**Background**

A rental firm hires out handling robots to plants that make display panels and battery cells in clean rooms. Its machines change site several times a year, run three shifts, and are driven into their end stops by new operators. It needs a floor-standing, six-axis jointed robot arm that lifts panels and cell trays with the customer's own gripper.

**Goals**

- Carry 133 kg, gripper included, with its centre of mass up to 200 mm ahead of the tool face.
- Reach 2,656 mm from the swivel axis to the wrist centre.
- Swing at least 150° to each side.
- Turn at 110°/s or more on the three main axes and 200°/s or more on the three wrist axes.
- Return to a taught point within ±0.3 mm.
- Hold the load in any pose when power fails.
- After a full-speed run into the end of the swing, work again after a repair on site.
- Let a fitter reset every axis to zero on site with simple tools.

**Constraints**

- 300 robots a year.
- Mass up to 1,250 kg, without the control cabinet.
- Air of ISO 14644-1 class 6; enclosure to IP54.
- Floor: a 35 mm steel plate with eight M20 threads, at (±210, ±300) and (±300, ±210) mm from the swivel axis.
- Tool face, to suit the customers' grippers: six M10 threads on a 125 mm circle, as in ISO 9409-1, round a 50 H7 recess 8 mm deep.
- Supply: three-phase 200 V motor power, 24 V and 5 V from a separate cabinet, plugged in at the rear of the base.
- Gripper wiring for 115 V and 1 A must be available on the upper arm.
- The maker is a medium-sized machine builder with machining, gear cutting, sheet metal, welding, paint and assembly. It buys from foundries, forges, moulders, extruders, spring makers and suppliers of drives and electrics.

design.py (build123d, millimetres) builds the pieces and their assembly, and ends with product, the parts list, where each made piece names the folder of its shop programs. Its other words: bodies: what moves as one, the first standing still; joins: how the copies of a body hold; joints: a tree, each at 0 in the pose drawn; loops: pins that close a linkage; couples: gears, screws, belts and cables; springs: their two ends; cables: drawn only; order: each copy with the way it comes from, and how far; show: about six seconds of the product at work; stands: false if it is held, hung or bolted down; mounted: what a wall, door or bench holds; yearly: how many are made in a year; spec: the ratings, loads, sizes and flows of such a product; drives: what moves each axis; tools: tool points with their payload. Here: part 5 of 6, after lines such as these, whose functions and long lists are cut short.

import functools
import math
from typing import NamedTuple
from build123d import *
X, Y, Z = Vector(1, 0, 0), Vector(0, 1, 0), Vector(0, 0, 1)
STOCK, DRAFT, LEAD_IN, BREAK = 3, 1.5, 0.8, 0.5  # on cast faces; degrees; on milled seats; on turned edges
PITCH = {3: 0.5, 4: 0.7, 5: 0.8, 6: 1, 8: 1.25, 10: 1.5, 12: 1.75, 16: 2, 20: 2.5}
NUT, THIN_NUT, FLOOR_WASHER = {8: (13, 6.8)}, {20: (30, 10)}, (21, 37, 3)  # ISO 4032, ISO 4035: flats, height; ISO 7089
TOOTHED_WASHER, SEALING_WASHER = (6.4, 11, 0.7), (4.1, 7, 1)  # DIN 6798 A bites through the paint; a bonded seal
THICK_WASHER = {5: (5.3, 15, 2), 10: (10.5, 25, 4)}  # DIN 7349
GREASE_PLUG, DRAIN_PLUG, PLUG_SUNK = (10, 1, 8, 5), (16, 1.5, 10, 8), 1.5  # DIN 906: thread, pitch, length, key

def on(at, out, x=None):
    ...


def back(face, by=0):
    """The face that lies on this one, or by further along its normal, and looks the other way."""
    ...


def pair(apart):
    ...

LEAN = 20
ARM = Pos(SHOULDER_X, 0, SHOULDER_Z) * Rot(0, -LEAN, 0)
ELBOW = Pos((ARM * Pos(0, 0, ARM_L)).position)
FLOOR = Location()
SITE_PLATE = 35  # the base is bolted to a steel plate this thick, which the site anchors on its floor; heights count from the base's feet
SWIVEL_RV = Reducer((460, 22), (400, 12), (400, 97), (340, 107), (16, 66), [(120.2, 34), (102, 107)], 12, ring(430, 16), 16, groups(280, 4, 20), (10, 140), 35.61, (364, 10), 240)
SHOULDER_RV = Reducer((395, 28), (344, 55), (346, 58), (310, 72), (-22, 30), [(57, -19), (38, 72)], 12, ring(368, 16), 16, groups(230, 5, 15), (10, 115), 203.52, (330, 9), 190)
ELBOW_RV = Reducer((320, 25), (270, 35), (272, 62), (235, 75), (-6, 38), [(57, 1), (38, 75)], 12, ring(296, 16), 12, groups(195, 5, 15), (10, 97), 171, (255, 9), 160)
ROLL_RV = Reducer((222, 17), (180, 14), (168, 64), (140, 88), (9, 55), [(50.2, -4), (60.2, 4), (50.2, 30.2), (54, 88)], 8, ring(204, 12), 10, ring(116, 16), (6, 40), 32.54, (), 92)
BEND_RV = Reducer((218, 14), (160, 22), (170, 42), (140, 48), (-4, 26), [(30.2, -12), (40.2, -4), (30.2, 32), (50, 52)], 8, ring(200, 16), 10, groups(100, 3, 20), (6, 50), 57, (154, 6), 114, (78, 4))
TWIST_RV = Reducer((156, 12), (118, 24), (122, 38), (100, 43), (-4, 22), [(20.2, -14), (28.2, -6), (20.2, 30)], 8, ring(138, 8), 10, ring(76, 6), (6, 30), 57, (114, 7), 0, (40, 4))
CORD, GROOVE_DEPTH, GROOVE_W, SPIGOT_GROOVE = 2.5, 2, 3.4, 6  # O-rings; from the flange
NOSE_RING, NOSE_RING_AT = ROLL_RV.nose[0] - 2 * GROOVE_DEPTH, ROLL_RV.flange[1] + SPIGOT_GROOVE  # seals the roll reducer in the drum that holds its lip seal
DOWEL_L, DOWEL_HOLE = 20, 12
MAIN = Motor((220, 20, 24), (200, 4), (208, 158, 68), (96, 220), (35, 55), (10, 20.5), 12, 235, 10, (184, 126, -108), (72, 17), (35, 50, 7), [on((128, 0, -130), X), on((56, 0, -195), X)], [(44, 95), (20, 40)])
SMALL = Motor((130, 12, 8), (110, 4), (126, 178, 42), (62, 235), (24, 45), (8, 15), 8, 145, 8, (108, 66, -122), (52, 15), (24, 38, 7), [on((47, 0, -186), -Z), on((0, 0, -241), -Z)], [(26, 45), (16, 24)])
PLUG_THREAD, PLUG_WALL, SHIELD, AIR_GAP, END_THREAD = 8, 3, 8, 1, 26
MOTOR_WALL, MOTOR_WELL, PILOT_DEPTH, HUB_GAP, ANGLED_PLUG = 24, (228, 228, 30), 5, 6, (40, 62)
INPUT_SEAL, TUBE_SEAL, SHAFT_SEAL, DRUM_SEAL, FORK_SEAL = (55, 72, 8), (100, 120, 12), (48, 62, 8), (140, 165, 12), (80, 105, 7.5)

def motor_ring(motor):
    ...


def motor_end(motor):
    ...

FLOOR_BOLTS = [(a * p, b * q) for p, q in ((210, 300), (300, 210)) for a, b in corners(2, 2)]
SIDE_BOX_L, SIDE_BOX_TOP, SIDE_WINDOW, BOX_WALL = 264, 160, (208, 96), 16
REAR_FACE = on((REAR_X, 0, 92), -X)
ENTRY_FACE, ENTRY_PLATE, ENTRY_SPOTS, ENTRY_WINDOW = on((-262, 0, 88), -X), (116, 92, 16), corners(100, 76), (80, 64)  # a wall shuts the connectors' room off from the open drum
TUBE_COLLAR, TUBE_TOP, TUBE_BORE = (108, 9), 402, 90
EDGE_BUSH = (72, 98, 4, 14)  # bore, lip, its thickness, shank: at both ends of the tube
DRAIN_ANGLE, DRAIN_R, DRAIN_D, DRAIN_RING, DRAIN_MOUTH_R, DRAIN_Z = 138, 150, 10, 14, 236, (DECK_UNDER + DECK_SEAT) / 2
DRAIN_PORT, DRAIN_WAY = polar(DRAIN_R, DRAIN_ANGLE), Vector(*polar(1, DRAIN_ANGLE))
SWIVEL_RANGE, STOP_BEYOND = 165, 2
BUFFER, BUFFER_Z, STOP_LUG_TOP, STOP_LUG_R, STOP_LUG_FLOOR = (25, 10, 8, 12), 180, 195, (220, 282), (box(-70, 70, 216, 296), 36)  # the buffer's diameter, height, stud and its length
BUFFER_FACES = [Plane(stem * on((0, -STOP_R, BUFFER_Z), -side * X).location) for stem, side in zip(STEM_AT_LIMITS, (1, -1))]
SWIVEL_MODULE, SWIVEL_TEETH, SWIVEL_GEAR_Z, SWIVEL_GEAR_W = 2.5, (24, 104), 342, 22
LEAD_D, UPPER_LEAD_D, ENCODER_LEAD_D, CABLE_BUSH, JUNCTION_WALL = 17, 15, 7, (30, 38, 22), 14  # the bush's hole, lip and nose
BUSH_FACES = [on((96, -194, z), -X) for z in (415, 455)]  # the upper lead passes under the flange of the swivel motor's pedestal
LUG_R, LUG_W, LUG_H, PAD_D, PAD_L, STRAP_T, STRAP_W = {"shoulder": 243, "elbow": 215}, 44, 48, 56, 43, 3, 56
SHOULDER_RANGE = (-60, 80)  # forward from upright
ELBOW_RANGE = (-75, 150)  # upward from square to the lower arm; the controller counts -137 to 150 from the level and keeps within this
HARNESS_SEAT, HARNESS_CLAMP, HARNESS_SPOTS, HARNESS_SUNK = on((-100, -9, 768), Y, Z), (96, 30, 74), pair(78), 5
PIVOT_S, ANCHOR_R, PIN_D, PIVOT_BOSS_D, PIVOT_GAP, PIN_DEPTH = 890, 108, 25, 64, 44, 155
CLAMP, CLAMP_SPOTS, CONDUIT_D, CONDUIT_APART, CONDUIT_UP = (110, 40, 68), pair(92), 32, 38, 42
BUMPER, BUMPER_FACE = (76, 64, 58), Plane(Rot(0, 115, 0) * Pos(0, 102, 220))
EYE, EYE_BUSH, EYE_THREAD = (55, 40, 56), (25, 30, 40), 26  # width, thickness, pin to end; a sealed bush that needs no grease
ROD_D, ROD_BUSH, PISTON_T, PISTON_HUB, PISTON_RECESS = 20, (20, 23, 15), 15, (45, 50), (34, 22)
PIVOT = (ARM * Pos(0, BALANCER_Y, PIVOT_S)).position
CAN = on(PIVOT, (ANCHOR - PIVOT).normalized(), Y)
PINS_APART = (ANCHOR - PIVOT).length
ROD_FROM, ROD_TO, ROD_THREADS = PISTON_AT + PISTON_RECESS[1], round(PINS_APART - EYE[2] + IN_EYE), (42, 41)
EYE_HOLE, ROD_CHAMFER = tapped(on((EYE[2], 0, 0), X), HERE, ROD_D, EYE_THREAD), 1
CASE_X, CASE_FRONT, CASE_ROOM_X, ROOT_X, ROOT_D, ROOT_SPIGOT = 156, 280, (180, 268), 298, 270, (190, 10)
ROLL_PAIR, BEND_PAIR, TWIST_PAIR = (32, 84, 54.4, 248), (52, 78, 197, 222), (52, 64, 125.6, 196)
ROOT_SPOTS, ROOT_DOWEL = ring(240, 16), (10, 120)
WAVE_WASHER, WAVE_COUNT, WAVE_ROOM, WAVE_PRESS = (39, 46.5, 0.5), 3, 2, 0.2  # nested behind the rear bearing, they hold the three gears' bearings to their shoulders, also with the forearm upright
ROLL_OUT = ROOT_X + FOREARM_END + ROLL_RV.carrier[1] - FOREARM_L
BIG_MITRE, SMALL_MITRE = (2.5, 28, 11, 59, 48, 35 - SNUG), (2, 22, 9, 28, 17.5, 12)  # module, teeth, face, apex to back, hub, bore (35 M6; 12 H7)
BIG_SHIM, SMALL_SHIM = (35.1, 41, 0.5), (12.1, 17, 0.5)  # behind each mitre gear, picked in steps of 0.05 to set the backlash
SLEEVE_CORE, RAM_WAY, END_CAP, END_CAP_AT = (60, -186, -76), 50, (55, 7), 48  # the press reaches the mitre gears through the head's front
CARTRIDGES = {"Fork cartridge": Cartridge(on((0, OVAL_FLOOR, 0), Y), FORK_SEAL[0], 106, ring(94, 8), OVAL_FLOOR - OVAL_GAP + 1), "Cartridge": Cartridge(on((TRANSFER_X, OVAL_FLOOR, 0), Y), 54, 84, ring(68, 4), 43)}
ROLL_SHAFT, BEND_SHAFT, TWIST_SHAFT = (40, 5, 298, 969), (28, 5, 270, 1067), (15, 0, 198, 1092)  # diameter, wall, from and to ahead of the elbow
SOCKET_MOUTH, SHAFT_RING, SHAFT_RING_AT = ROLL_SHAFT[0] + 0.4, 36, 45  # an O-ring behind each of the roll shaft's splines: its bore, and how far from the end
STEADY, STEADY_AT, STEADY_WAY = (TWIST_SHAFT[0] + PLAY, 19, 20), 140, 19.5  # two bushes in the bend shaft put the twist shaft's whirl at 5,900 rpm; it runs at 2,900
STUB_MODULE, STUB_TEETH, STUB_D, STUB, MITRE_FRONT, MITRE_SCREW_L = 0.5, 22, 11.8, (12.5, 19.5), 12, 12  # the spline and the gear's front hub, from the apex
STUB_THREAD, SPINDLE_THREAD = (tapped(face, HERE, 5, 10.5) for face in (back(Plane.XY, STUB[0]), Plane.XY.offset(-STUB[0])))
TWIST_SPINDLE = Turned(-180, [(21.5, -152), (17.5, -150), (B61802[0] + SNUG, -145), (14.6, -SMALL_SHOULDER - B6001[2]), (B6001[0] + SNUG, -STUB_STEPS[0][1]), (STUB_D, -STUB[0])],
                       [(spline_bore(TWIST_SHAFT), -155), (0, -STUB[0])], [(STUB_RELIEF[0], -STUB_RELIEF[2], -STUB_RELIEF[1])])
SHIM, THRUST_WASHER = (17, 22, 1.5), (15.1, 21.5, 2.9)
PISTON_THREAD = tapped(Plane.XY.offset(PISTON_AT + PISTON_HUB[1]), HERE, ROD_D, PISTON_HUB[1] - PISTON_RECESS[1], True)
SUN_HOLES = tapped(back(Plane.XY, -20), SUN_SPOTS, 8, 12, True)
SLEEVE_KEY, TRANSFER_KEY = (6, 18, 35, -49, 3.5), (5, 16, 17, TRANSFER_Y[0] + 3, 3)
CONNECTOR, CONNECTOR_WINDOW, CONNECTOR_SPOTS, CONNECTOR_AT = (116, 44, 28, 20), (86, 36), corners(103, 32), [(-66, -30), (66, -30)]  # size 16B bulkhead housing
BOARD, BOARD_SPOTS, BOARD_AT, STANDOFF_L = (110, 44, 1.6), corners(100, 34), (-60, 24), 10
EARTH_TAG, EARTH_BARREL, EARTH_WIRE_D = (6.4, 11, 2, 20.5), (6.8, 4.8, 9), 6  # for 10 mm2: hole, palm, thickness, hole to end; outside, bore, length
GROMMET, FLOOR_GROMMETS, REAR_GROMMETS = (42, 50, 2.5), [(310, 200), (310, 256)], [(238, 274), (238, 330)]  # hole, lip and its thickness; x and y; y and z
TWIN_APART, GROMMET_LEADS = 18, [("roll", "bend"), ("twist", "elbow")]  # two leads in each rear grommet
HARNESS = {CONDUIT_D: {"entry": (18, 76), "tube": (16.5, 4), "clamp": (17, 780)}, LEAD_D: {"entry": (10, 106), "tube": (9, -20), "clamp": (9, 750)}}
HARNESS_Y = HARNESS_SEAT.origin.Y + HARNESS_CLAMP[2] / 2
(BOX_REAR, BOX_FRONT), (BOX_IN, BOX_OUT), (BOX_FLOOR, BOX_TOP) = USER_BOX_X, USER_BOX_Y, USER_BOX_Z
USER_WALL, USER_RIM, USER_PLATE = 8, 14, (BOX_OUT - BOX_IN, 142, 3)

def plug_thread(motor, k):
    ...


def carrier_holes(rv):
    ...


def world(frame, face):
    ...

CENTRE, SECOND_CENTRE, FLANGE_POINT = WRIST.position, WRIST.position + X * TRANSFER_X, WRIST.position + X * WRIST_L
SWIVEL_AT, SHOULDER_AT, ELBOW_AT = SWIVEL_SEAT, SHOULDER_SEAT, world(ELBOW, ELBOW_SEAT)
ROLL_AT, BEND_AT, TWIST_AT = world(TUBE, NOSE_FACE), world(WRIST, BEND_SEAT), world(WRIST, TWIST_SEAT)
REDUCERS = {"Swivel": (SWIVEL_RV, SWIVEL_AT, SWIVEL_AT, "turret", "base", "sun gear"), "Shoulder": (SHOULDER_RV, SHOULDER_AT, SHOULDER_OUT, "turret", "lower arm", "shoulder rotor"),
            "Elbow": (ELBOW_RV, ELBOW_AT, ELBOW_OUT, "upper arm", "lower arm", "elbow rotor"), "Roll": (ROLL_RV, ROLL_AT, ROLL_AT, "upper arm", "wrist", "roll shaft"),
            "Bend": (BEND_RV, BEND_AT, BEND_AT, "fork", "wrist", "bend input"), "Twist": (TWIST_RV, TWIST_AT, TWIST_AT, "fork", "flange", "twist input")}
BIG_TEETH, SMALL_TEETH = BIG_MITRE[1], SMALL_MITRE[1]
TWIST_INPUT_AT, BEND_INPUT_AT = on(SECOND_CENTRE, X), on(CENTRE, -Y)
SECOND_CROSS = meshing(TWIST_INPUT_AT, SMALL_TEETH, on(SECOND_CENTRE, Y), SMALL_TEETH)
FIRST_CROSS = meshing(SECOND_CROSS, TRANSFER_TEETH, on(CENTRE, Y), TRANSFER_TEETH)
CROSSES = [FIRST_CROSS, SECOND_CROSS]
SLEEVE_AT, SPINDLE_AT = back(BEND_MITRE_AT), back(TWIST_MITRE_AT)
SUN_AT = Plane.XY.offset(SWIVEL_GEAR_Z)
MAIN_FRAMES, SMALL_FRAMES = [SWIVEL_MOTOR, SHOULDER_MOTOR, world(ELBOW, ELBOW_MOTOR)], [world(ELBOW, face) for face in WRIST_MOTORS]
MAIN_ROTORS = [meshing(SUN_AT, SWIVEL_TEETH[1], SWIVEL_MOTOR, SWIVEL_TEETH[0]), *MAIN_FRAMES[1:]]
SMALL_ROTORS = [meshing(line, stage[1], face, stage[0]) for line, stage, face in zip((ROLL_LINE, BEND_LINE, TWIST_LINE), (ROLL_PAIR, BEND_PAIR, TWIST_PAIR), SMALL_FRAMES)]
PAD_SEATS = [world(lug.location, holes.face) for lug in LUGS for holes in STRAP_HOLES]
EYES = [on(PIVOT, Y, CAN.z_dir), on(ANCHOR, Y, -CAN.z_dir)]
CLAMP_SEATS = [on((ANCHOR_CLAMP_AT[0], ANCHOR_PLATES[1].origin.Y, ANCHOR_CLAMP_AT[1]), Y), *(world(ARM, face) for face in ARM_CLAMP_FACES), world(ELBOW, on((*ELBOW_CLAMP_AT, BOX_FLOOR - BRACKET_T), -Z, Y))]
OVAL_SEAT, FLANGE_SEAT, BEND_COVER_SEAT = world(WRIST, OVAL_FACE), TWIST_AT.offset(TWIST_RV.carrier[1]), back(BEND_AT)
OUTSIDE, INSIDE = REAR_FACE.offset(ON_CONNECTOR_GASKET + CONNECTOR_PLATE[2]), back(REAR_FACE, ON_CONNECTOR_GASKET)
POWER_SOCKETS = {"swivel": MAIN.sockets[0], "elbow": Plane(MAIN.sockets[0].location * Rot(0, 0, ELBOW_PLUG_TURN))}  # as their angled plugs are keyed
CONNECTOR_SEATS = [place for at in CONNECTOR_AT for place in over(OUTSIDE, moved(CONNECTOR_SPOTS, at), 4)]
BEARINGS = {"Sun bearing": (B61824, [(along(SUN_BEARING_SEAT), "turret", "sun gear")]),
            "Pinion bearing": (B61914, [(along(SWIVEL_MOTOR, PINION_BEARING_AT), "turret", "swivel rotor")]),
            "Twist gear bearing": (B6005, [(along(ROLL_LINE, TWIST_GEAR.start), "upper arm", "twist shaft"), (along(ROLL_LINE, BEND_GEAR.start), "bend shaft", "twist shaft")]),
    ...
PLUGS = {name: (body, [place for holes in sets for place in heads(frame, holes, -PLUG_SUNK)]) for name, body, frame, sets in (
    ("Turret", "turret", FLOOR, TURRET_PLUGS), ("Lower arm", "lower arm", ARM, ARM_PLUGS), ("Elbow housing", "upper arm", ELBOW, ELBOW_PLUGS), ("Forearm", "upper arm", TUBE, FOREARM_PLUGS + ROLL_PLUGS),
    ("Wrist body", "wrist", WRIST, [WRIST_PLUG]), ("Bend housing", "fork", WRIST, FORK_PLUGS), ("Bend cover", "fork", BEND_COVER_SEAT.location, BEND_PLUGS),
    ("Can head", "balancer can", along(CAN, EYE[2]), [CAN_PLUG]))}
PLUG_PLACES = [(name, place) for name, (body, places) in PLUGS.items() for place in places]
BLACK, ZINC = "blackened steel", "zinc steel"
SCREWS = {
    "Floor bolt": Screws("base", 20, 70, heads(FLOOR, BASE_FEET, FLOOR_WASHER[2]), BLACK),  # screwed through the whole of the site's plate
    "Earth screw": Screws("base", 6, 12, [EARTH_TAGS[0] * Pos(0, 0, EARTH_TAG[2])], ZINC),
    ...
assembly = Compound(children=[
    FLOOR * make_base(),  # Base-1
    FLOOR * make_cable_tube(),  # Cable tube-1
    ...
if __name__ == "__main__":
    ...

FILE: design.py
    assembly.locate(Pos(0, 0, SITE_PLATE))


# ================================================================ the product

WHITE, PALE_BLUE, GREY_GREEN, YELLOW, DARK_GREY = "white paint", "#a9c9d2 paint", "#56705f paint", "#d9bf35 paint", "dark grey paint"
IRON, CAST_ALLOY, ALLOY, GEAR_STEEL, SHAFT_STEEL, STEEL, PLATE_STEEL, SHEET_STEEL = ("ductile iron", "aluminium A356", "aluminium 6061-T6", "case-hardening steel 16MnCr5", "alloy steel 42CrMo4",
                                                                                   "steel C45", "structural steel S355", "steel DC01")
MADE = {
    "Base": (IRON, WHITE), "Turret": (IRON, WHITE), "Lower arm": (IRON, WHITE), "Wrist body": (IRON, WHITE),
    "Harness bridge": (CAST_ALLOY, WHITE), "User box": (CAST_ALLOY, WHITE), "Elbow housing": (CAST_ALLOY, WHITE), "Forearm": (CAST_ALLOY, WHITE), "Bend housing": (CAST_ALLOY, WHITE),
    "Roll drum": (ALLOY, WHITE), "Bend cover": (ALLOY, WHITE), "Oval cover": ("aluminium 5052-H32", WHITE), "Tool flange": (STEEL, BLACK),
    **{name: (GEAR_STEEL, "steel") for name in ("Swivel gear", "Swivel pinion", "Roll pinion", "Bend pinion", "Twist pinion", "Roll gear", "Bend gear", "Twist gear", "Transfer gear", "Pivot pin", "Anchor pin")},
    **{name: (SHAFT_STEEL, "steel") for name in ("Roll shaft", "Bend shaft", "Twist shaft", "Bend sleeve", "Twist spindle", "Cross shaft", "Balancer rod")},
    "Cable tube": (STEEL, BLACK), "Cartridge": (STEEL, "steel"), "Piston": (STEEL, "steel"), "Balancer eye": (STEEL, BLACK),
    **{name: (PLATE_STEEL, "black paint") for name in ("Balancer can", "Can collar", "Can head", "Can foot")}, "Can liner": ("acetal (POM)", "white plastic"), "Spring guide": ("acetal (POM)", "white plastic"),
    **{f"{size} spring": ("spring steel", "steel") for size in ("Outer", "Inner")},
    "Anchor plate": (PLATE_STEEL, PALE_BLUE), "Anchor foot": (PLATE_STEEL, PALE_BLUE), "Swivel stop": ("mild steel S235", BLACK), "Fork cartridge": (STEEL, "steel"),
    "Bend lid": ("aluminium 5052-H32", WHITE), "Zero post": (STEEL, BLACK), "Zero block": (STEEL, BLACK),
    "Side plate": (SHEET_STEEL, GREY_GREEN), "Connector plate": (SHEET_STEEL, GREY_GREEN), "Junction lid": (SHEET_STEEL, PALE_BLUE), "Arm cover": (SHEET_STEEL, PALE_BLUE), "Tie plate": (SHEET_STEEL, "black paint"),
    "Pin keeper": (SHEET_STEEL, WHITE),
    "Pad strap": (SHEET_STEEL, YELLOW), "Socket plate": (SHEET_STEEL, DARK_GREY), "User box cover": (SHEET_STEEL, DARK_GREY), "Clamp bracket": (PLATE_STEEL, "black paint"),
    **{f"{name} gasket": ("rubber NBR", "black rubber") for name in ("Junction", "Oval", "Connector", "User box")}, "Battery board": ("FR4", "green plastic"),
    "Bend lid gasket": ("rubber NBR", "black rubber"), "Lead bracket": (PLATE_STEEL, "black paint"), "Lead stay": (PLATE_STEEL, "black paint"),
}


def bought(name, material, finish, grams, *threads, **more):
    return {"bought": name, "material": material, "finish": finish, "grams": grams, **({"threads": list(threads)} if threads else {}), **more}


def thread(face, d, pitch, start, end, male=False):
    return {"male": male, "d": d, "pitch": pitch, "from": xyz(face.offset(start).origin), "to": xyz(face.offset(end).origin)}


def threads_of(holes):
    return [thread(Plane(place), holes.d, holes.pitch, 0, -holes.depth) for place in holes.places if holes.kind == "tap"]


def xyz(vector):
    return [round(value, 4) + 0 for value in vector]


def on_site(point):
    return xyz(point + Z * SITE_PLATE)


def sized(size):
    return " x ".join(f"{value:g}" for value in size)


def motor_pieces(name, motor, title, grams):
    frame, stator, rotor, bearing, seal, brake, encoder, board, power, signal = grams
    sockets = [thread(face, plug_thread(motor, k), 1.5, 0, PLUG_THREAD, True) for k, face in enumerate(motor.sockets)]
    return {f"{name} frame": bought(title, "aluminium", "black paint", frame, sockets[0]), f"{name} stator": bought(title, "steel", "copper", stator),
            f"{name} rotor": bought(title, "steel", "steel", rotor, *threads_of(motor_end(motor))), f"{name} bearing": bought(title, "bearing steel", "steel", bearing),
            f"{name} seal": bought(title, "rubber", "black rubber", seal), f"{name} brake": bought(title, "steel", ZINC, brake), f"{name} encoder": bought(title, "aluminium", "black paint", encoder, sockets[1]),
            f"{name} encoder board": bought(title, "FR4", "green plastic", board), f"{name} O-ring": {"bought": f"ORING {motor_ring(motor)}x{CORD}"},
            **{f"{name} {use} plug": bought(f"keyed circular {use} plug, {motor.plugs[k][0]} mm, {rating}", "aluminium", "black paint", weight, thread(Plane.XY, plug_thread(motor, k), 1.5, 0, PLUG_THREAD))
               for k, (use, rating, weight) in enumerate((("power", "250 V 80 A" if motor is MAIN else "250 V 35 A", power), ("encoder", "10 pins 2 A", signal)))}}


def reducer_pieces(name, rated, tilting, grams):
    rv = REDUCERS[name][0]
    title = f"two-stage cycloidal reducer{' with output oil seal' * bool(rv.seal)}, {rv.flange[0]} mm, {rated} N m, tilting moment {tilting} N m, {rv.ratio} to 1"
    case, carrier, wheel, race, pinion, *seal = grams
    return {f"{name} reducer case": bought(title, "steel", WHITE, case), f"{name} reducer carrier": bought(title, "steel", "steel", carrier, *threads_of(carrier_holes(rv))),
            f"{name} reducer disc": bought(title, "bearing steel", "steel", wheel), f"{name} reducer bearing": bought(title, "bearing steel", "steel", race),
            f"{name} reducer input": bought(title, "steel", "steel", pinion, *(threads_of(SUN_HOLES if rv is SWIVEL_RV else STUB_THREAD) if rv in (SWIVEL_RV, TWIST_RV) else [])),
            **({f"{name} reducer seal": bought(title, "rubber", "black rubber", *seal)} if seal else {}),
            f"{name} case O-ring": {"bought": f"ORING {rv.spigot[0] - 2 * GROOVE_DEPTH}x{CORD}"}, **({f"{name} face O-ring": {"bought": f"ORING {rv.face_ring}x{CORD}"}} if rv.face_ring else {})}

def bearing_pieces(name, number, *grams):
    title = f"deep groove ball bearing {number}, {sized(BEARINGS[name][0])}"
    return {f"{name} {side} ring": bought(title, "bearing steel", "steel", grams[k]) if grams else {"bought": f"BEARING {number}"} for k, side in enumerate(("outer", "inner"))}


def lip_seal(size, grams, rubber="nbr"):
    return bought(f"rotary shaft seal {sized(size)}, type A, {rubber}", "rubber", "black rubber", grams)


def key_piece(key, grams):
    return bought(f"parallel key DIN6885 A {key[0]} x {key[0]} x {key[1]}, steel C45", STEEL, "bright steel", grams)


PIECES = {
    **{name: {"folder": name.lower().replace(" ", "_"), "material": material, "finish": finish} for name, (material, finish) in MADE.items()},
    **{name: {"bought": f"ISO4762 M{row.m}x{row.length}", "finish": row.finish} for name, row in SCREWS.items()},
    **motor_pieces("Main motor", MAIN, "AC servo motor 200 V 7.5 kW, 36 N m at 2000 rpm, peak 80 N m, up to 4500 rpm, with oil seal, 24 V brake and absolute encoder", (9400, 8200, 7700, 320, 15, 1320, 340, 20, 190, 35)),
    **motor_pieces("Wrist motor", SMALL, "AC servo motor 200 V 2.2 kW, 10.5 N m at 2000 rpm, peak 31 N m, up to 4200 rpm, with oil seal, 24 V brake and absolute encoder", (3600, 3800, 2600, 140, 9, 760, 170, 8, 50, 12)),
    **reducer_pieces("Swivel", 3100, 20500, (36000, 43000, 9800, 1600, 3200, 260)), **reducer_pieces("Shoulder", 7000, 15000, (21500, 44000, 10200, 1250, 860, 180)),
    **reducer_pieces("Elbow", 3100, 7000, (14800, 21000, 4500, 540, 860, 140)), **reducer_pieces("Roll", 745, 2400, (6500, 5600, 1500, 120, 480)),
    **reducer_pieces("Bend", 780, 2100, (4600, 3900, 1100, 120, 580, 40)), **reducer_pieces("Twist", 411, 1600, (2300, 2260, 470, 45, 150, 32)),
    **bearing_pieces("Sun bearing", 61824, 400, 200), **bearing_pieces("Pinion bearing", 61914, 230, 120), **bearing_pieces("Twist gear bearing", 6005), **bearing_pieces("Bend rear bearing", 61908, 80, 40),
    **bearing_pieces("Bend front bearing", 61907, 54, 26), **bearing_pieces("Roll rear bearing", 61814, 94, 46), **bearing_pieces("Roll front bearing", 61910, 92, 48),
    **bearing_pieces("Spindle rear bearing", 6802), **bearing_pieces("Spindle front bearing", 6001), **bearing_pieces("Fork bearing", 16013, 195, 105), **bearing_pieces("Cross bearing", 6003),
    "Tube seal": lip_seal(TUBE_SEAL, 90), "Input seal": lip_seal(INPUT_SEAL, 28, "fkm"), "Shaft seal": lip_seal(SHAFT_SEAL, 20), "Drum seal": lip_seal(DRUM_SEAL, 140), "Fork seal": lip_seal(FORK_SEAL, 55),
    "End cap": bought(f"sealing end cap {sized(END_CAP)}, nbr on a steel cup", "rubber", "black rubber", 20),
    "Wave washer": bought(f"bearing preload wave washer {sized(WAVE_WASHER)}, 3 waves, 2.5 high when free", "spring steel", "steel", 2, flexible=True),
    "Steady bush": bought(f"oil-filled sintered bronze bush ISO 2795, {sized((TWIST_SHAFT[0], *STEADY[1:]))}", "sintered bronze", "bronze", 14),
    "Bend mitre shim": bought(f"precision shim {sized(BIG_SHIM)}", "spring steel", "steel", 1.4), "Twist mitre shim": bought(f"precision shim {sized(SMALL_SHIM)}", "spring steel", "steel", 0.44),
    "Shaft O-ring": {"bought": f"ORING {SHAFT_RING}x{CORD}"}, "Roll nose O-ring": {"bought": f"ORING {NOSE_RING}x{CORD}"}, "Drain O-ring": {"bought": f"ORING {DRAIN_RING}x{CORD}"},
    **{f"{name} O-ring": {"bought": f"ORING {size.d - 2 * GROOVE_DEPTH}x{CORD}"} for name, size in CARTRIDGES.items()},
    "Sleeve key": key_piece(SLEEVE_KEY, 4.7), "Transfer key": key_piece(TRANSFER_KEY, 2.9), "Mitre screw": {"bought": f"ISO4762 M{STUB_THREAD.d}x{MITRE_SCREW_L}", "finish": BLACK},
    "Bend mitre gear": bought(f"mitre gear, module {BIG_MITRE[0]}, {BIG_TEETH} teeth, hardened and lapped", "steel", "steel", 300),
    "Twist mitre gear": bought(f"mitre gear, module {SMALL_MITRE[0]}, {SMALL_TEETH} teeth, hardened and lapped, with a splined bore of module {STUB_MODULE} and {STUB_TEETH} teeth", "steel", "steel", 76),
    **{name: bought(f"thick washer DIN 7349 {sized(THICK_WASHER[m])}, hardened to 300 HV", "steel", finish, grams) for name, m, finish, grams in (("Forearm washer", 10, WHITE, 12.7), ("Mitre washer", 5, BLACK, 2.4))},
    "Floor washer": {"bought": "ISO7089 M20", "finish": BLACK}, "Clamp nut": {"bought": "ISO4032 M8"},
    "Tube O-ring": {"bought": f"ORING {TUBE_COLLAR[0] - 2 * GROOVE_DEPTH}x{CORD}"}, "Forearm O-ring": {"bought": f"ORING {ROOT_SPIGOT[0]}x{CORD}"},
    "Earth tag": bought("bare ring terminal 10 mm2, M6", "copper, tinned", "tin", 3.6),
    "Toothed washer": bought("serrated lock washer DIN 6798 A 6.4", "spring steel", ZINC, 0.3), "Sealing washer": bought(f"bonded sealing washer M4, {sized(SEALING_WASHER)}", "steel", ZINC, 0.2),
    "Stop buffer": bought(f"polyurethane buffer {sized(BUFFER[:2])}, 90 Shore A, with a stud M{BUFFER[2]} x {BUFFER[3]}", "polyurethane", "black plastic", 16, thread(Plane.XY, BUFFER[2], PITCH[BUFFER[2]], 0, -BUFFER[3], True)),
    "Harness clamp": bought(f"split cable clamp block 2 x {CONDUIT_D} and 2 x {LEAD_D}", "PA6", "black plastic", 150),
    "Cable entry plate": bought(f"split cable entry plate with gasket and strain relief inserts 2 x {CONDUIT_D} and 2 x {LEAD_D}, IP54", "PA6", "black plastic", 140),
    "Edge bush": bought(f"edge protection bush for a {TUBE_BORE} mm tube, bore {EDGE_BUSH[0]}", "rubber", "black rubber", 45),
    "Large dowel": {"bought": f"ISO2338 10x{DOWEL_L}"}, "Small dowel": {"bought": f"ISO2338 6x{DOWEL_L}"},
    "Gear circlip": bought("shaft circlip DIN 471 17 x 1, groove 16.2 x 1.1", "spring steel", BLACK, 0.83, flexible=True),
    "Shim ring": bought(f"support washer DIN 988 {sized(SHIM)}", "spring steel", "steel", 1.8),
    "Thrust washer": bought("bronze thrust washer 15 x 22 x 3", "phosphor bronze", "bronze", 4.5),
    "Eye bush": bought(f"maintenance-free filament-wound plain bush ISO 4379 with two lip seals, {sized(EYE_BUSH)}, 140 kN", "glass-fibre epoxy with a PTFE fabric lining", "black plastic", 16),
    "Rod nut": bought(f"thin hexagon nut ISO 4035 M{ROD_D}, class 05", "steel", ZINC, 35, thread(Plane.XY, ROD_D, PITCH[ROD_D], 0, THIN_NUT[ROD_D][1])),
    "Rod bush": bought(f"wrapped composite bush {sized(ROD_BUSH)}", "mild steel strip with sintered bronze and PTFE lining", "tin-plated steel", 11),
    **{f"{name} plug": bought(f"taper screw plug DIN906 M{m}x{pitch}, steel, hexagon socket {key}", "mild steel S235", ZINC, grams, thread(Plane.XY, m, pitch, 0, -length, True))
       for name, (m, pitch, length, key), grams in (("Grease", GREASE_PLUG, 3.9), ("Drain", DRAIN_PLUG, 12.3))},
    "Standoff": bought("brass hexagon pillar M3 x 10, tapped through", "brass", "brass", 1.6, thread(Plane.XY, 3, PITCH[3], 0, STANDOFF_L)),
    "Stop pad": bought(f"polyurethane buffer {PAD_D} x {PAD_L}, 90 Shore A, with a steel foot for M10", "polyurethane", "#d9bf35 plastic", 150),
    "Bumper": bought(f"polyurethane block buffer {sized(BUMPER)}, 90 Shore A, with a steel foot for M10", "polyurethane", "#d9bf35 plastic", 330),
    "Conduit clamp": bought(f"twin conduit holder 2 x {CONDUIT_D}", "PA6", "black plastic", 240),
    **{f"{name} grommet": bought(f"rubber grommet for a {GROMMET[0]} mm hole, {ways}, {USER_WALL} mm wall", "rubber", "black rubber", 15, flexible=True)
       for name, ways in (("Conduit", f"bore {CONDUIT_D}"), ("Twin", f"two bores of {UPPER_LEAD_D}"), ("Elbow lead", f"bores of {UPPER_LEAD_D} and {LEAD_D}"))},
    "Upper lead clamp": bought(f"split cable clamp block 3 x {UPPER_LEAD_D} and 1 x {LEAD_D}", "PA6", "black plastic", 90),
    "Lower lead clamp": bought(f"split cable clamp block {UPPER_LEAD_D} and {LEAD_D}", "PA6", "black plastic", 50),
    "Cable bush": bought(f"rubber strain relief bush for a {CABLE_BUSH[0]} mm hole, cable {LEAD_D} mm", "rubber", "black rubber", 22),
    "Base connector": bought("heavy-duty multipole connector, size 16B bulkhead housing with its flange gasket and power, signal and earth contacts, 400 V 80 A", "aluminium", "grey paint", 290),
    "User socket": bought("circular flange socket, size 18, 115 V 1 A", "aluminium", "nickel", 45),
    "Terminal block": bought("spring clamp terminal block with fixing flanges, 17 poles, 400 V: 5 for up to 10 mm2 and 57 A, 12 for up to 4 mm2 and 32 A; the 5 earth poles bridged", "PA6", "grey plastic", 210),
    "Signal terminal block": bought("double-deck spring clamp terminal block with fixing flanges, 44 poles for 0.14 to 1.5 mm2, 250 V 10 A", "PA6", "grey plastic", 170),
    "Battery pack": bought("lithium thionyl chloride primary battery pack 3.6 V 8 Ah, with fuse and lead", "ABS", "black plastic", 110),
}
PIECES["Angled power plug"] = {**PIECES["Main motor power plug"], "bought": "keyed circular power plug, 44 mm, 250 V 80 A, angled"}
PIECES["Piston"]["threads"] = threads_of(PISTON_THREAD)
PIECES["Balancer eye"]["threads"] = threads_of(EYE_HOLE)
PIECES["Balancer rod"]["threads"] = [thread(Plane.XY, ROD_D, PITCH[ROD_D], z, z + length, True) for z, length in zip((0, ROD_TO - ROD_FROM - ROD_THREADS[1]), ROD_THREADS)]


def one(*names, n=1):
    return [f"{name}-{n}" for name in names]


def some(name, *numbers):
    return [f"{name}-{n}" for n in numbers]


def every(name, count):
    return some(name, *range(1, count + 1))


def motor_parts(name, n):
    return one(*(f"{name} {part}" for part in ("frame", "stator", "seal", "brake", "encoder", "encoder board")), n=n) + some(f"{name} bearing", 2 * n - 1, 2 * n)


def bearing(name, *numbers):
    return [copy for side in ("outer", "inner") for copy in some(f"{name} {side} ring", *numbers or [1])]


def reducer(name):
    return [*one(f"{name} reducer case", f"{name} reducer carrier"), *every(f"{name} reducer disc", 2), *every(f"{name} reducer bearing", 2), *one(f"{name} reducer seal") * bool(REDUCERS[name][0].seal)]


MOTORS = {"swivel": ("Main motor", 1, "turret", MAIN_ROTORS[0]), "shoulder": ("Main motor", 2, "turret", MAIN_ROTORS[1]), "elbow": ("Main motor", 3, "upper arm", MAIN_ROTORS[2]),
          "roll": ("Wrist motor", 1, "upper arm", SMALL_ROTORS[0]), "bend": ("Wrist motor", 2, "upper arm", SMALL_ROTORS[1]), "twist": ("Wrist motor", 3, "upper arm", SMALL_ROTORS[2])}
POWER_PLUGS = dict(zip(MOTORS, ["Angled power plug-1", "Main motor power plug-1", "Angled power plug-2", *every("Wrist motor power plug", 3)]))
# The wrist is a differential: a shaft or rotor behind the roll or bend axis turns by the sum of those axes' shares and its own.
SHARES = {"roll share of bend rotor": some("Wrist motor bearing", 3, 4), "roll share of twist rotor": some("Wrist motor bearing", 5),
          "bend share of twist rotor": some("Wrist motor bearing", 6), "bend share of twist shaft": one("Thrust washer")}
BALANCER_SPRINGS, TWIST_MITRE_SET = one("Outer spring", "Inner spring"), ("Twist mitre shim", "Twist mitre gear", "Mitre washer", "Mitre screw")
GROMMETS = every("Conduit grommet", 2) + one("Twin grommet", "Elbow lead grommet")
BODIES = {
    "base": one("Base"),
    "turret": one("Turret", "Harness bridge", "Harness clamp", "Swivel stop", "Tie plate", "Junction gasket", "Junction lid", "Tube seal", "Input seal", "Anchor foot", "Anchor pin", "Conduit clamp")
    + every("Cable bush", 2) + every("Anchor plate", 2) + some("Pin keeper", 2, 3),
    "sun gear": one("Swivel gear"),
    "lower arm": one("Lower arm", "Pivot pin", "Pin keeper", "Bumper") + every("Arm cover", 2) + every("Pad strap", 2) + every("Stop pad", 4) + some("Conduit clamp", 2, 3) + some("Large dowel", 2, 3),
    "balancer can": one("Balancer can", "Can collar", "Can head", "Can foot", "Can liner", "Spring guide", "Rod bush", "Balancer eye", "Eye bush") + BALANCER_SPRINGS,
    "balancer rod": one("Balancer rod", "Piston") + every("Rod nut", 2) + one("Balancer eye", "Eye bush", n=2),
    "upper arm": one("Elbow housing", "Forearm", "Roll drum", "Zero block", "User box", "Socket plate", "User box cover", "Terminal block", "Signal terminal block", "Clamp bracket", "Forearm O-ring", "Drum seal")
    + one("Roll nose O-ring", "Lead bracket", "Lead stay", "Upper lead clamp", "Lower lead clamp") + every("Forearm washer", len(ROOT_SPOTS)) + every("Wave washer", WAVE_COUNT)
    + some("Input seal", 2) + one("Conduit clamp", "Large dowel", n=4) + every("User box gasket", 2) + every("Toothed washer", 14)[1:] + every("Clamp nut", 2) + every("User socket", 2)
    + every("Shaft seal", 2) + GROMMETS + some("Earth tag", 2),
    "swivel rotor": one("Swivel pinion"), "shoulder rotor": [], "elbow rotor": [], "roll rotor": one("Roll pinion"), "bend rotor": one("Bend pinion"), "twist rotor": one("Twist pinion"),
    "roll shaft": one("Roll gear", "Roll shaft") + every("Shaft O-ring", 2),
    "bend shaft": one("Bend gear", "Bend shaft", "Bend sleeve", "Sleeve key", "Bend mitre gear", "Bend mitre shim") + every("Steady bush", 2),
    "twist shaft": one("Twist gear", "Twist shaft", "Twist spindle", *TWIST_MITRE_SET),
    "wrist": one("Wrist body", "End cap", "Fork seal") + some("Zero block", 2) + some("Small dowel", 1, 2),
    "bend input": one("Bend mitre gear", "Bend mitre shim", "Sleeve key", n=2),
    "fork": one("Bend housing", "Bend cover", "Bend lid gasket", "Bend lid", "Oval gasket", "Oval cover", *CARTRIDGES, *(f"{name} O-ring" for name in CARTRIDGES)),
    **{body: one("Cross shaft", "Transfer gear", "Shim ring", "Gear circlip", "Transfer key", n=n) + one(*TWIST_MITRE_SET, n=n + 1)
       for n, body in ((1, "first cross shaft"), (2, "second cross shaft"))},
    "twist input": one(*TWIST_MITRE_SET, n=4),
    "flange": one("Tool flange") + some("Small dowel", 3),
    **SHARES,
}
for name, row in SCREWS.items():
    BODIES[row.body] += every(name, len(row.places))
for n, (name, place) in enumerate(PLUG_PLACES, 1):
    BODIES[PLUGS[name][0]] += some("Grease plug", n)
for axis, (name, n, body, face) in MOTORS.items():
    BODIES[body] += [copy for copy in motor_parts(name, n) if copy not in sum(SHARES.values(), [])] + one(f"{name} O-ring", f"{name} encoder plug", n=n) + [POWER_PLUGS[axis]]
    BODIES[f"{axis} rotor"] += some(f"{name} rotor", n)
for name, (rv, case, carrier, case_body, carrier_body, input_body) in REDUCERS.items():
    BODIES[case_body] += one(f"{name} reducer case", f"{name} case O-ring") + every(f"{name} reducer bearing", 2) + one(f"{name} reducer seal") * bool(rv.seal)
    BODIES[carrier_body] += one(f"{name} reducer carrier") + every(f"{name} reducer disc", 2) + one(f"{name} face O-ring") * bool(rv.face_ring)  # the discs also orbit on their cranks
    BODIES[input_body] += one(f"{name} reducer input")
for name, (size, copies) in BEARINGS.items():
    for n, (place, outer, inner) in enumerate(copies, 1):
        BODIES[outer] += some(f"{name} outer ring", n)
        BODIES[inner] += some(f"{name} inner ring", n)

# bearing, copy: the pieces that its outer and its inner ring are pressed to. A ring without one slides on to its seat, so that no bearing is pressed through its balls.
BEARING_SEATS = {("Sun bearing", 1): ("Turret-1", "Swivel reducer input-1"), ("Pinion bearing", 1): (None, "Swivel pinion-1"), **{("Twist gear bearing", n): (None, "Twist gear-1") for n in (1, 2)},
                 **{(f"Bend {end} bearing", n): (None, seat) for end in ("rear", "front") for n, seat in ((1, "Bend gear-1"), (2, "Bend sleeve-1"))}, **{(f"Roll {end} bearing", 1): (None, "Roll gear-1") for end in ("rear", "front")},
                 ("Spindle rear bearing", 1): (None, "Twist spindle-1"), ("Spindle front bearing", 1): ("Bend sleeve-1", "Twist spindle-1"), ("Fork bearing", 1): ("Wrist body-1", None),
                 **{("Cross bearing", 2 * n - k): (f"{name}-1", f"Cross shaft-{n}") for n, name in enumerate(CARTRIDGES, 1) for k in (1, 0)}}
PRESSED = [("Tube seal-1", "Turret-1"), ("Input seal-1", "Turret-1"), ("Input seal-2", "Elbow housing-1"), *((seal, "Forearm-1") for seal in every("Shaft seal", 2)), ("Drum seal-1", "Roll drum-1"),
           ("End cap-1", "Wrist body-1"), ("Fork seal-1", "Wrist body-1"), *((bush, "Bend shaft-1") for bush in every("Steady bush", 2)),
           ("Cable bush-1", "Turret-1"), ("Cable bush-2", "Turret-1"), ("Rod bush-1", "Can foot-1"), ("Spring guide-1", "Can foot-1"), *zip(every("Eye bush", 2), every("Balancer eye", 2)),
           *((grommet, "User box-1") for grommet in GROMMETS), *zip(every("Edge bush", 2), one("Cable tube", "Base")),
           *zip(every("Large dowel", 5), one("Swivel reducer carrier", "Shoulder reducer carrier", "Elbow reducer carrier", "Elbow housing", "Base")), *zip(every("Small dowel", 3), one("Roll reducer carrier", "Bend reducer carrier", "Twist reducer carrier")),  # m6 in H7, drawn at their nominal size
           *zip(every("Bend mitre gear", 2), one("Bend sleeve", "Bend reducer input")), *zip(every("Twist mitre gear", 4), ["Twist spindle-1", *every("Cross shaft", 2), "Twist reducer input-1"]),
           *(pair_ for (name, n), seats in BEARING_SEATS.items() for pair_ in zip(bearing(name, n), seats) if pair_[1])]
WELDED = [("Can collar-1", "Balancer can-1"), ("Can foot-1", "Balancer can-1"), *((side, "Anchor foot-1") for side in every("Anchor plate", 2))]


def hinge(name, parent, body, face, limits=None):
    return {"name": name, "type": "hinge", "on": parent, "moves": body, "at": on_site(face.origin), "axis": xyz(face.z_dir), **({"range": list(limits)} if limits else {})}


def in_line(face, *bodies):
    return [hinge(body, parent, body, face) for parent, body in zip(bodies, bodies[1:])]


def couple(follows, drive, ratio, follower, driver, **more):
    return {"follows": follows, "drive": drive, "ratio": ratio, "between": [follower, driver], **more}


def through_reducer(follows, name, ratio):
    return couple(follows, name.lower(), ratio, f"{name} reducer input-1", f"{name} reducer carrier-1", unit=True)


def pins_apart(lean):
    return math.sqrt(PIVOT_S**2 + ANCHOR_R**2 - 2 * PIVOT_S * ANCHOR_R * math.cos(math.radians(lean)))


JOINTS = [
    hinge("swivel", "base", "turret", SUN_AT, (-SWIVEL_RANGE, SWIVEL_RANGE)),
    hinge("shoulder", "turret", "lower arm", SHOULDER_AT, [limit + LEAN for limit in SHOULDER_RANGE]),
    hinge("elbow", "lower arm", "upper arm", back(ELBOW_AT), [limit + LEAN for limit in ELBOW_RANGE]),
    hinge("roll", "upper arm", "wrist", ROLL_AT, (-360, 360)),
    hinge("bend", "wrist", "fork", BEND_COVER_SEAT, (-135, 135)),
    hinge("twist", "fork", "flange", TWIST_AT, (-360, 360)),
    hinge("balancer pivot", "lower arm", "balancer can", EYES[0]),
    {"name": "balancer stroke", "type": "slide", "on": "balancer can", "moves": "balancer rod", "at": on_site(PIVOT), "axis": xyz(CAN.z_dir), "range": [round(pins_apart(lean) - PINS_APART, 1) + way for lean, way in ((0, -1), (SHOULDER_RANGE[1], 1))]},
    hinge("sun gear", "turret", "sun gear", SUN_AT),
    *(hinge(f"{axis} rotor", body, f"{axis} rotor", face) for axis, (name, n, body, face) in list(MOTORS.items())[:4]),
    *in_line(SMALL_ROTORS[1], "upper arm", "roll share of bend rotor", "bend rotor"),
    *in_line(SMALL_ROTORS[2], "upper arm", "roll share of twist rotor", "bend share of twist rotor", "twist rotor"),
    *in_line(ROLL_AT, "upper arm", "roll shaft"), *in_line(SLEEVE_AT.offset(ROLL_OUT), "wrist", "bend shaft"),
    *in_line(SPINDLE_AT.offset(TWIST_SPINDLE.start), "wrist", "bend share of twist shaft", "twist shaft"),
    *in_line(BEND_INPUT_AT, "fork", "bend input"), *in_line(FIRST_CROSS, "fork", "first cross shaft"), *in_line(SECOND_CROSS, "fork", "second cross shaft"), *in_line(TWIST_INPUT_AT, "fork", "twist input"),
]
BEND_STAGE, TWIST_STAGE = ((-stage[1] / stage[0], f"{name} pinion-1", f"{name} gear-1") for name, stage in (("Bend", BEND_PAIR), ("Twist", TWIST_PAIR)))
COUPLES = [
    through_reducer("sun gear", "Swivel", -SWIVEL_RV.ratio), couple("swivel rotor", "sun gear", SWIVEL_TEETH[1] / SWIVEL_TEETH[0], "Swivel pinion-1", "Swivel gear-1"),
    through_reducer("shoulder rotor", "Shoulder", SHOULDER_RV.ratio), through_reducer("elbow rotor", "Elbow", ELBOW_RV.ratio),
    through_reducer("roll shaft", "Roll", ROLL_RV.ratio), couple("roll rotor", "roll shaft", -ROLL_PAIR[1] / ROLL_PAIR[0], "Roll pinion-1", "Roll gear-1"),
    through_reducer("bend input", "Bend", -BEND_RV.ratio), couple("bend shaft", "bend", 1 - BEND_RV.ratio, *every("Bend mitre gear", 2)),
    couple("roll share of bend rotor", "roll", *BEND_STAGE), couple("bend rotor", "bend shaft", *BEND_STAGE),
    through_reducer("twist input", "Twist", TWIST_RV.ratio), couple("second cross shaft", "twist input", -1, *some("Twist mitre gear", 3, 4)),
    couple("first cross shaft", "second cross shaft", -1, *every("Transfer gear", 2)),
    couple("bend share of twist shaft", "bend", -1, *every("Twist mitre gear", 2)), couple("twist shaft", "first cross shaft", 1, *every("Twist mitre gear", 2)),
    couple("roll share of twist rotor", "roll", *TWIST_STAGE), couple("bend share of twist rotor", "bend share of twist shaft", *TWIST_STAGE), couple("twist rotor", "twist shaft", *TWIST_STAGE),
]
# Rated, peak and speed: the lesser of what the reducer bears and the motor gives, less a sixth for friction.
# At full reach, with the payload as far from the flange as the wrist bears, the shoulder is asked 8,040 N m. The balancer leaves 5,490 N m at worst; to lift that takes 32 of the motor's 36 N m.
# The shoulder's bearing is tilted by the balancer with 7,200 N m at full lean, and by a swivel stop at peak torque with 6,600 more; it bears 15,000, and twice that in an emergency stop.
RATINGS = {"swivel": (3100, 7800, 130), "shoulder": (6100, 13500, 130), "elbow": (3100, 7800, 130), "roll": (745, 1220, 230), "bend": (745, 1900, 230), "twist": (411, 1020, 305)}
DRIVES = [{"joint": axis, "by": one(f"{name} stator", f"{name} rotor", n=n), **dict(zip(("rated", "peak", "speed"), RATINGS[axis])), "brake": True, **{"bend": {"with": "roll"}, "twist": {"with": "bend"}}.get(axis, {})}
          for axis, (name, n, body, face) in MOTORS.items()]


# ---------------------------------------------------------------- order of assembly


def put(copies, way=None, travel=0):
    return {"put": one(copies) if isinstance(copies, str) else copies, **({"from": xyz(way), "travel": travel} if way else {})}


def lead(copies, *moves):
    return {"put": one(copies) if isinstance(copies, str) else copies, "path": [xyz(move) for move in moves]}


def group(name, *steps):
    return {"group": name, "steps": [step for entry in steps for step in (entry if isinstance(entry, list) else [entry])]}


def fit(name, way, travel):
    return put([f"@{name}"], way, travel)


def drive_in(name, beyond=5):
    """One step for the screws that go the same way."""
    ways = {}
    for n, place in enumerate(SCREWS[name].places, 1):
        ways.setdefault(tuple(xyz(Plane(place).z_dir)), []).append(n)
    return [put(some(name, *numbers), Vector(way), SCREWS[name].length + beyond) for way, numbers in ways.items()]


def drive_round(name, centre, beyond, aside, washers=None):
    """Screws, or their washers, that come in from the side, one by one, before they are driven."""
    row = SCREWS[name]
    return [lead(some(washers or name, n), Plane(place).z_dir * (row.length + beyond), Vector(0, place.position.Y - centre.Y, place.position.Z - centre.Z).normalized() * aside) for n, place in enumerate(row.places, 1)]


def plugged_piece(piece):
    return [put(piece), *(put(some("Grease plug", n), Plane(place).z_dir, GREASE_PLUG[2] + 5) for n, (name, place) in enumerate(PLUG_PLACES, 1) if name == piece)]


def motor_group(axis, gear, screw):
    name, n, body, face = MOTORS[axis]
    return group(f"{axis} motor", put(motor_parts(name, n) + some(f"{name} rotor", n)), put(some(f"{name} O-ring", n), face.z_dir, 70), put(gear, face.z_dir, 60), drive_in(screw, 90))


def motor_of(axis):
    name, n = MOTORS[axis][:2]
    return (MAIN, MAIN_FRAMES[n - 1]) if name == "Main motor" else (SMALL, SMALL_FRAMES[n - 1])


def socket_at(axis, k):
    motor, frame = motor_of(axis)
    return world(frame.location, POWER_SOCKETS[axis] if k == 0 and axis in POWER_SOCKETS else motor.sockets[k])


def motor_plugs(axis):
    name, n = MOTORS[axis][:2]
    return [put([copy], socket_at(axis, k).z_dir, 2 * PLUG_THREAD) for k, copy in enumerate((POWER_PLUGS[axis], f"{name} encoder plug-{n}"))]


def reducer_group(name, *more, with_input=False):
    rv, case = REDUCERS[name][:2]
    rings_ = [put(f"{name} case O-ring", -case.z_dir, 140)] + [put(f"{name} face O-ring", case.z_dir, 60)] * bool(rv.face_ring)
    return group(f"{name.lower()} reducer", put(reducer(name) + one(f"{name} reducer input") * with_input), rings_, *more)


def twist_mitre(n, way, travel):
    """The shim and the gear go on a shaft's end, and are clamped there."""
    return [put(some(name, n), way, travel) for name in TWIST_MITRE_SET]


def cartridge_group(n, name):
    return group(f"cartridge {n}", put(name), put(bearing("Cross bearing", 2 * n - 1), -Y, 15), put(bearing("Cross bearing", 2 * n), Y, 15), put(some("Cross shaft", n), -Y, 75),
                 put(f"{name} O-ring", -Y, 65), twist_mitre(n + 1, -Y, 20), put(some("Shim ring", n), Y, 30))


def transfer_gear(n):
    return [lead(some("Transfer key", n), CROSSES[n - 1].x_dir * 6, Y * 30), put(some("Transfer gear", n), Y, 30), put(some("Gear circlip", n), Y, 12)]


DOWN_CAN = CAN.z_dir
ORDER = group(
    "robot",
    put("Base"), put("Toothed washer", -X, 20), put("Earth tag", -X, 20), drive_in("Earth screw"), put("Cable entry plate", -X, 230), drive_in("Entry plate screw"), put(some("Edge bush", 2), -Z, 30),
    group("tube", put("Cable tube"), put("Tube O-ring", -Z, 15)), fit("tube", Z, 90),
    [put(some("Stop buffer", n), face.z_dir, 20) for n, face in enumerate(BUFFER_FACES, 1)], put("Drain plug", DRAIN_WAY, 20),
    put(some("Large dowel", 5), Z, 140), put("Zero post", Z, 140), drive_in("Zero post screw"),
    reducer_group("Swivel", put("Drain O-ring", -Z, 20), put("Large dowel", -Z, 20), put("Swivel gear", Z, 60), drive_in("Swivel gear screw", 15), put(bearing("Sun bearing"), Z, 25), with_input=True),
    group("turret", plugged_piece("Turret"), put("Tube seal", -Z, 90), fit("swivel reducer", -Z, 80), drive_in("Swivel case screw", 70), put("Swivel stop", -Z, 120), drive_in("Swivel stop screw", 70)),
    fit("turret", Z, 200), drive_in("Swivel carrier screw"), put("Edge bush", Z, 30),
    group("swivel pinion", put("Swivel pinion"), put(bearing("Pinion bearing"), -Z, 70)), motor_group("swivel", ["@swivel pinion"], "Swivel pinion screw"), fit("swivel motor", Z, 440), drive_in("Swivel motor screw", 130),
    put("Input seal", -Y, 60), reducer_group("Shoulder", put(some("Large dowel", 2), Y, 20)), fit("shoulder reducer", Y, 100), drive_in("Shoulder case screw", 10),
    motor_group("shoulder", "Shoulder reducer input", "Shoulder gear screw"), fit("shoulder motor", -Y, 140), drive_in("Shoulder motor screw", 130),
    lead("Harness bridge", Z * 10, Y * 450), drive_in("Bridge screw"), put("Harness clamp", Y, 90), drive_in("Harness clamp screw"), put("Tie plate", -Y, 20), drive_in("Tie plate screw"),
    put(every("Cable bush", 2), -X, 20), put("Junction gasket", -Y, 20), put("Junction lid", -Y, 20), drive_in("Junction lid screw"),
    group("can head", plugged_piece("Can head"), put("Balancer eye", -DOWN_CAN, 20), drive_in("Can screw", 20), put("Eye bush", Y, 90)),
    group("balancer rod", put("Balancer rod"), put("Rod nut", -DOWN_CAN, 50), put("Piston", -DOWN_CAN, 60)),
    group("balancer", put("Balancer can"), put("Can collar", -DOWN_CAN, 20), put("Can foot", DOWN_CAN, 30), put("Rod bush", DOWN_CAN, 25),
          [put([copy], -DOWN_CAN, 650) for copy in one("Can liner", "Spring guide") + BALANCER_SPRINGS], fit("balancer rod", -DOWN_CAN, 700), put(some("Rod nut", 2), DOWN_CAN, 45),
          fit("can head", -DOWN_CAN, 40), drive_in("Can head screw", 60), put(some("Balancer eye", 2), DOWN_CAN, 35), put(some("Eye bush", 2), Y, 90)),
    group("lower arm", plugged_piece("Lower arm"), fit("balancer", DOWN_CAN, 1150), put("Pivot pin", Y, 170), put("Pin keeper", Y, 20), drive_in("Arm keeper screw"),
          put("Arm cover", -Y, 20), put(some("Arm cover", 2), Y, 20), drive_in("Arm cover screw"),
          [put(some("Pad strap", n), -Y, 70) for n in (1, 2)], [put(some("Stop pad", n), face.z_dir, 20) for n, face in enumerate(PAD_SEATS, 1)], drive_in("Pad screw", 40),
          put("Bumper", world(ARM, BUMPER_FACE).z_dir, 20), drive_in("Bumper screw", 50), put(some("Conduit clamp", 2, 3), Y, 20), drive_in("Arm clamp screw")),
    fit("lower arm", Y, 120), drive_in("Shoulder carrier screw", 280),
    group("anchor", put("Anchor foot"), put("Anchor plate", -Y, 20), put(some("Anchor plate", 2), Y, 20), put(some("Pin keeper", 3), -Y, 20), drive_in("Inner keeper screw"), put("Conduit clamp", Y, 20), drive_in("Anchor clamp screw")),
    lead(["@anchor"], Z * (STOCK + 1), X * 650), drive_in("Anchor foot screw"), put("Anchor pin", Y, 160), put(some("Pin keeper", 2), Y, 80), drive_in("Outer keeper screw", 70),
    group("sleeve", put("Bend sleeve"), put(bearing("Spindle front bearing"), X, 12), put(bearing("Bend rear bearing", 2), -X, 15), put(bearing("Bend front bearing", 2), X, 50), put("Bend mitre shim", X, 40),
          put("Sleeve key", SLEEVE_AT.x_dir, 30)),
    group("spindle", put("Twist spindle"), put(bearing("Spindle rear bearing"), X, 140)),
    *(cartridge_group(n, name) for n, name in enumerate(CARTRIDGES, 1)),
    reducer_group("Bend", put(some("Bend mitre shim", 2), Y, 40), lead(some("Sleeve key", 2), BEND_INPUT_AT.x_dir * 4, Y * 40), put(some("Bend mitre gear", 2), Y, 40), put(some("Small dowel", 2), Y, 50), with_input=True),
    reducer_group("Twist", twist_mitre(4, -X, 20), put(some("Small dowel", 3), X, 20), with_input=True),
    group("bend housing", plugged_piece("Bend housing")), group("bend cover", plugged_piece("Bend cover")),

    group("wrist", plugged_piece("Wrist body"), put(some("Zero block", 2), -Y, 20), drive_in("Wrist zero screw"), fit("sleeve", -X, 200),
          lead("Bend mitre gear", X * 36, Y * -130), fit("spindle", -X, 210), twist_mitre(1, X, 100), put("End cap", X, 20), put(bearing("Fork bearing"), Y, 45), put("Fork seal", Y, 20),
          lead(["@bend housing"], Y * -0.5, X * 200), fit("bend reducer", -Y, 100), drive_in("Bend carrier screw"), fit("bend cover", -Y, 40), drive_in("Bend case screw"),
          put("Bend lid gasket", -Y, 20), put("Bend lid", -Y, 20), drive_in("Bend lid screw"),
          fit("twist reducer", X, 60), drive_in("Twist case screw"), put("Tool flange", X, 25), drive_in("Flange screw", 15),
          fit("cartridge 1", Y, 100), fit("cartridge 2", Y, 100), drive_in("Cartridge screw", 30), transfer_gear(1), transfer_gear(2), put("Oval gasket", Y, 20), put("Oval cover", Y, 20), drive_in("Oval cover screw")),
    reducer_group("Elbow", put(some("Large dowel", 3), Y, 20)), reducer_group("Roll", put("Roll nose O-ring", X, 80), put("Small dowel", X, 20), with_input=True),
    motor_group("elbow", "Elbow reducer input", "Elbow gear screw"), motor_group("roll", "Roll pinion", "Roll pinion screw"), motor_group("bend", "Bend pinion", "Bend pinion screw"), motor_group("twist", "Twist pinion", "Twist pinion screw"),
    group("forearm", plugged_piece("Forearm"), put("Shaft seal", -X, 60), put(some("Shaft seal", 2), X, 50), put("Forearm O-ring", -X, 20),
          put("Zero block", -Y, 20), drive_in("Forearm zero screw")),
    group("twist gear", put("Twist gear"), put(bearing("Twist gear bearing", 1), -X, 15), put(bearing("Twist gear bearing", 2), X, 15)),
    group("bend gear", put("Bend gear"), put(bearing("Bend rear bearing", 1), X, 60), put(bearing("Bend front bearing", 1), X, 15)),
    group("roll gear", put("Roll gear"), put(bearing("Roll rear bearing"), X, 70), put(bearing("Roll front bearing"), X, 35)),
    group("roll shaft", put("Roll shaft"), put("Shaft O-ring", -X, 50), put(some("Shaft O-ring", 2), X, 50)),
    group("bend shaft", put("Bend shaft"), put("Steady bush", -X, 150), put(some("Steady bush", 2), X, 150)),
    group("drum", put("Roll drum"), put("Drum seal", -X, 70)),
    group("user box", put("User box"), put(GROMMETS[:2], -Z, 20), put(GROMMETS[2:], -X, 20),
          put(some("Toothed washer", 2), Y, 170), lead(some("Earth tag", 2), Y * 30, X * -30, Y * 140), drive_in("Box earth screw", 160), put("Clamp bracket", -Z, 20), drive_in("Bracket screw")),
    group("socket plate", put("Socket plate"), put(every("User socket", 2), X, 25), drive_in("User socket screw", 20)),
    group("upper arm", plugged_piece("Elbow housing"), put(some("Input seal", 2), -Y, 50), fit("elbow reducer", Y, 80), drive_in("Elbow case screw", 10),
          *(put([washer], X, 130) for washer in every("Wave washer", WAVE_COUNT)), fit("twist gear", X, 130), fit("bend gear", X, 100), fit("roll gear", X, 70),
          put(some("Large dowel", 4), X, 20), fit("forearm", X, 70), drive_round("Forearm screw", CENTRE, 5, 120, "Forearm washer"), drive_round("Forearm screw", CENTRE, 5, 120),
          fit("elbow motor", -Y, 110), drive_in("Elbow motor screw", 130), fit("roll motor", -X, 130), fit("bend motor", -X, 110), fit("twist motor", -X, 80), drive_in("Wrist motor screw", 170),
          fit("roll shaft", X, 720), fit("bend shaft", X, 850), put("Twist shaft", X, 910), put("Thrust washer", X, 40), fit("roll reducer", X, 190), fit("drum", X, 140), drive_in("Roll case screw", 25),
          fit("wrist", X, 90), drive_round("Wrist screw", CENTRE, 5, 100), fit("user box", Y, 60), drive_in("User box screw"),
          put(one("Terminal block", "Signal terminal block"), Y, 170), drive_in("Terminal screw", 160), put("Lead bracket", Z, 20), drive_in("Lead bracket screw"),
          put("Upper lead clamp", -Z, 20), drive_in("Upper lead clamp screw"), put("Lead stay", -Y, 20), drive_in("Lead stay screw"), put("Lower lead clamp", -Y, 20), drive_in("Lower lead clamp screw"),
          put("User box gasket", X, 20), fit("socket plate", X, 30), put(some("User box gasket", 2), Y, 20), put("User box cover", Y, 20),
          put(every("Toothed washer", 8)[2:], X, 10), put(every("Toothed washer", 14)[8:], Y, 10), drive_in("Box cover screw"),
          put(some("Conduit clamp", 4), -Z, 20), drive_in("Elbow clamp screw"), put(every("Clamp nut", 2), Z, 160)),
    fit("upper arm", -Y, 120), drive_in("Elbow carrier screw"),
    *map(motor_plugs, MOTORS),
    group("connector plate", put("Connector plate"), put(every("Base connector", 2), -X, 30), put(every("Sealing washer", len(CONNECTOR_SEATS)), -X, 10), drive_in("Connector screw", 30), put("Battery pack", X, 30), drive_in("Battery screw", 25),
          put(every("Standoff", 4), X, 30), drive_in("Standoff screw", 30), put("Battery board", X, 30), drive_in("Board screw", 15)),
    put("Connector gasket", -X, 40), fit("connector plate", -X, 60), drive_in("Connector plate screw"), put("Side plate", -Y, 20), put(some("Side plate", 2), Y, 20), drive_in("Side plate screw"),
    [step for n in range(1, len(FLOOR_BOLTS) + 1) for step in (put(some("Floor washer", n), Z, 20), put(some("Floor bolt", n), Z, 80))],
)["steps"]


# ---------------------------------------------------------------- cables inside the castings


CONTACTS_X, CONTACTS_Z = OUTSIDE.origin.X + CONNECTOR[3], REAR_FACE.origin.Z - CONNECTOR_AT[0][1]
CONDUIT_END, SHEATH_END = BOX_FLOOR + USER_WALL + GROMMET[2], BOX_REAR + USER_WALL + GROMMET[2]  # inside the box, where the cores fan out
WRIST_CORES, ELBOW_CORES, HEAVY_CORE, SIGNAL_CORES, ALL_SIGNAL_CORES = 8.5, 11.5, EARTH_WIRE_D, 5, 12  # across four of 2.5 mm2; four of 6 mm2; one of 10 mm2; a lead's thin ones; the signal conduit's


def cable(d, *stretches, finish="black rubber"):
    """Stretches of (body, frame, points); a point is x, y, z and the way that the cable runs there."""
    return {"d": d, "finish": finish, "through": [[body, on_site((frame * Pos(x, y, z)).position), xyz(world(frame, on((0, 0, 0), Vector(way).normalized())).z_dir)]
                                                  for body, frame, points in stretches for x, y, z, way in points]}


def through_clamp(n, body, side, way):
    return body, CLAMP_SEATS[n].location, [(side * CONDUIT_APART / 2, way * end * CLAMP[1] / 2, CONDUIT_UP, way * Y) for end in (-1, 1)]


def harness(d, side, y0):
    """From a connector through the entry plate, up the tube and the bridge, through its clamp and down out of its mouth.

    Only the entry plate and the clamp hold it, so the swivel's 165 degrees twist a metre of it; the points between them only give its way.
    """
    (entry_y, entry_z), (tube_y, x), (clamp_y, z) = (HARNESS[d][place] for place in ("entry", "tube", "clamp"))
    wall, clamp, y, bend = ENTRY_FACE.origin.X, HARNESS_SEAT.origin.X, HARNESS_Y + side * clamp_y, z - 682
    ends = [clamp + way * HARNESS_CLAMP[1] / 2 for way in (1, -1)]
    return (("base", FLOOR, [(CONTACTS_X, side * y0, CONTACTS_Z, X), *((wall + by, side * entry_y, entry_z, X) for by in (-ENTRY_PLATE[2], BOX_WALL)), (x - bend, side * tube_y, entry_z, X), (x, side * tube_y, entry_z + bend, Z)]),
            ("turret", FLOOR, [(x, side * tube_y, TUBE_TOP + 10, Z), (ends[0] + bend, y, 580, Z), (ends[0] + bend, y, z - bend, Z), *((end, y, z, -X) for end in ends), *((ends[1] - bend, y, down, -Z) for down in (z - bend, 615))]))


def conduit(side):
    """Round the anchor, up the lower arm and into the box on the elbow. The two free loops are longer than their clamps ever stand apart.

    After the last clamp it turns back to the box in a wide bow beside the forearm
    """
    apart, (x, y), behind = side * CONDUIT_APART / 2, FLOOR_GROMMETS[side < 0], CLAMP_SEATS[0].origin.Y + CONDUIT_UP
    return cable(CONDUIT_D, *harness(CONDUIT_D, -side, 80),
                 ("turret", FLOOR, [(-205, 165, 480 - apart, (0.15, 1, -0.25)), (-20, behind, 430 - apart, (1, 0, -0.15)), (178 + apart / 2, behind, 398 - apart, X)]),
                 through_clamp(0, "turret", side, -1), ("lower arm", ARM, [(apart - 36, 485, 164, (0.05, 0.1, 1))]), through_clamp(1, "lower arm", side, -1), through_clamp(2, "lower arm", side, -1),
                 ("upper arm", ELBOW, [(54 + apart, 547 + apart / 3, -39 - apart / 2, (0.35, 0.3, 1)), (174 + 0.7 * apart, 470 + 0.7 * apart, 134, (1, -1, 0.3))]), through_clamp(3, "upper arm", side, 1),
                 ("upper arm", ELBOW, [(514, 386 + apart, 222, (1, -0.3, 0.25)), (614 + apart, 274, 212, (0.1, -1, -0.4)), (534, 170 - apart, 142, (-1, -0.15, -0.6)), (x + 86, y - 6, 110, (-1, 0.35, 0.3)),
                                       (x, y, BOX_FLOOR - 4, Z), (x, y, CONDUIT_END, Z)]))


def plug_end(axis, k):
    """The last stretch of a lead, into the back of a motor's plug."""
    end = (0, ANGLED_PLUG[1], ANGLED_PLUG[0] + 2, -Y) if k == 0 and axis in POWER_SOCKETS else (0, 0, motor_of(axis)[0].plugs[k][1], -Z)
    return MOTORS[axis][2], socket_at(axis, k).location, [end]


def lower_lead(axis, side, loop):
    """Close round the bridge and in at the rear end of the cheek's window, clear of the bumper's swing; then out of the junction box to its motor."""
    x, y, z = BUSH_FACES[side > 0].origin
    inside = [(-150, 105, 515 + side * 12, (0.7, 0.7, -0.6)), (-30, 150, 460 + side * 11, (1, 0, -0.15)), (80, 122, 442 + side * 11, (1, -0.6, -0.1)), (166, 16, 437 + side * 11, (0.35, -1, 0)),
              (186, -112, 440 + side * 18, -Y), (x + JUNCTION_WALL + 4, y, z, -X), (x - CABLE_BUSH[2], y, z, -X)]
    return cable(LEAD_D, *harness(LEAD_D, side, 36), ("turret", FLOOR, inside + loop), plug_end(axis, 0))


def lead_entry(axis):
    """y and z of a motor lead in its grommet."""
    return next((y + u, z) for (y, z), axes in zip(REAR_GROMMETS, GROMMET_LEADS) for name, (u, v) in zip(axes, pair(TWIN_APART)) if name == axis)
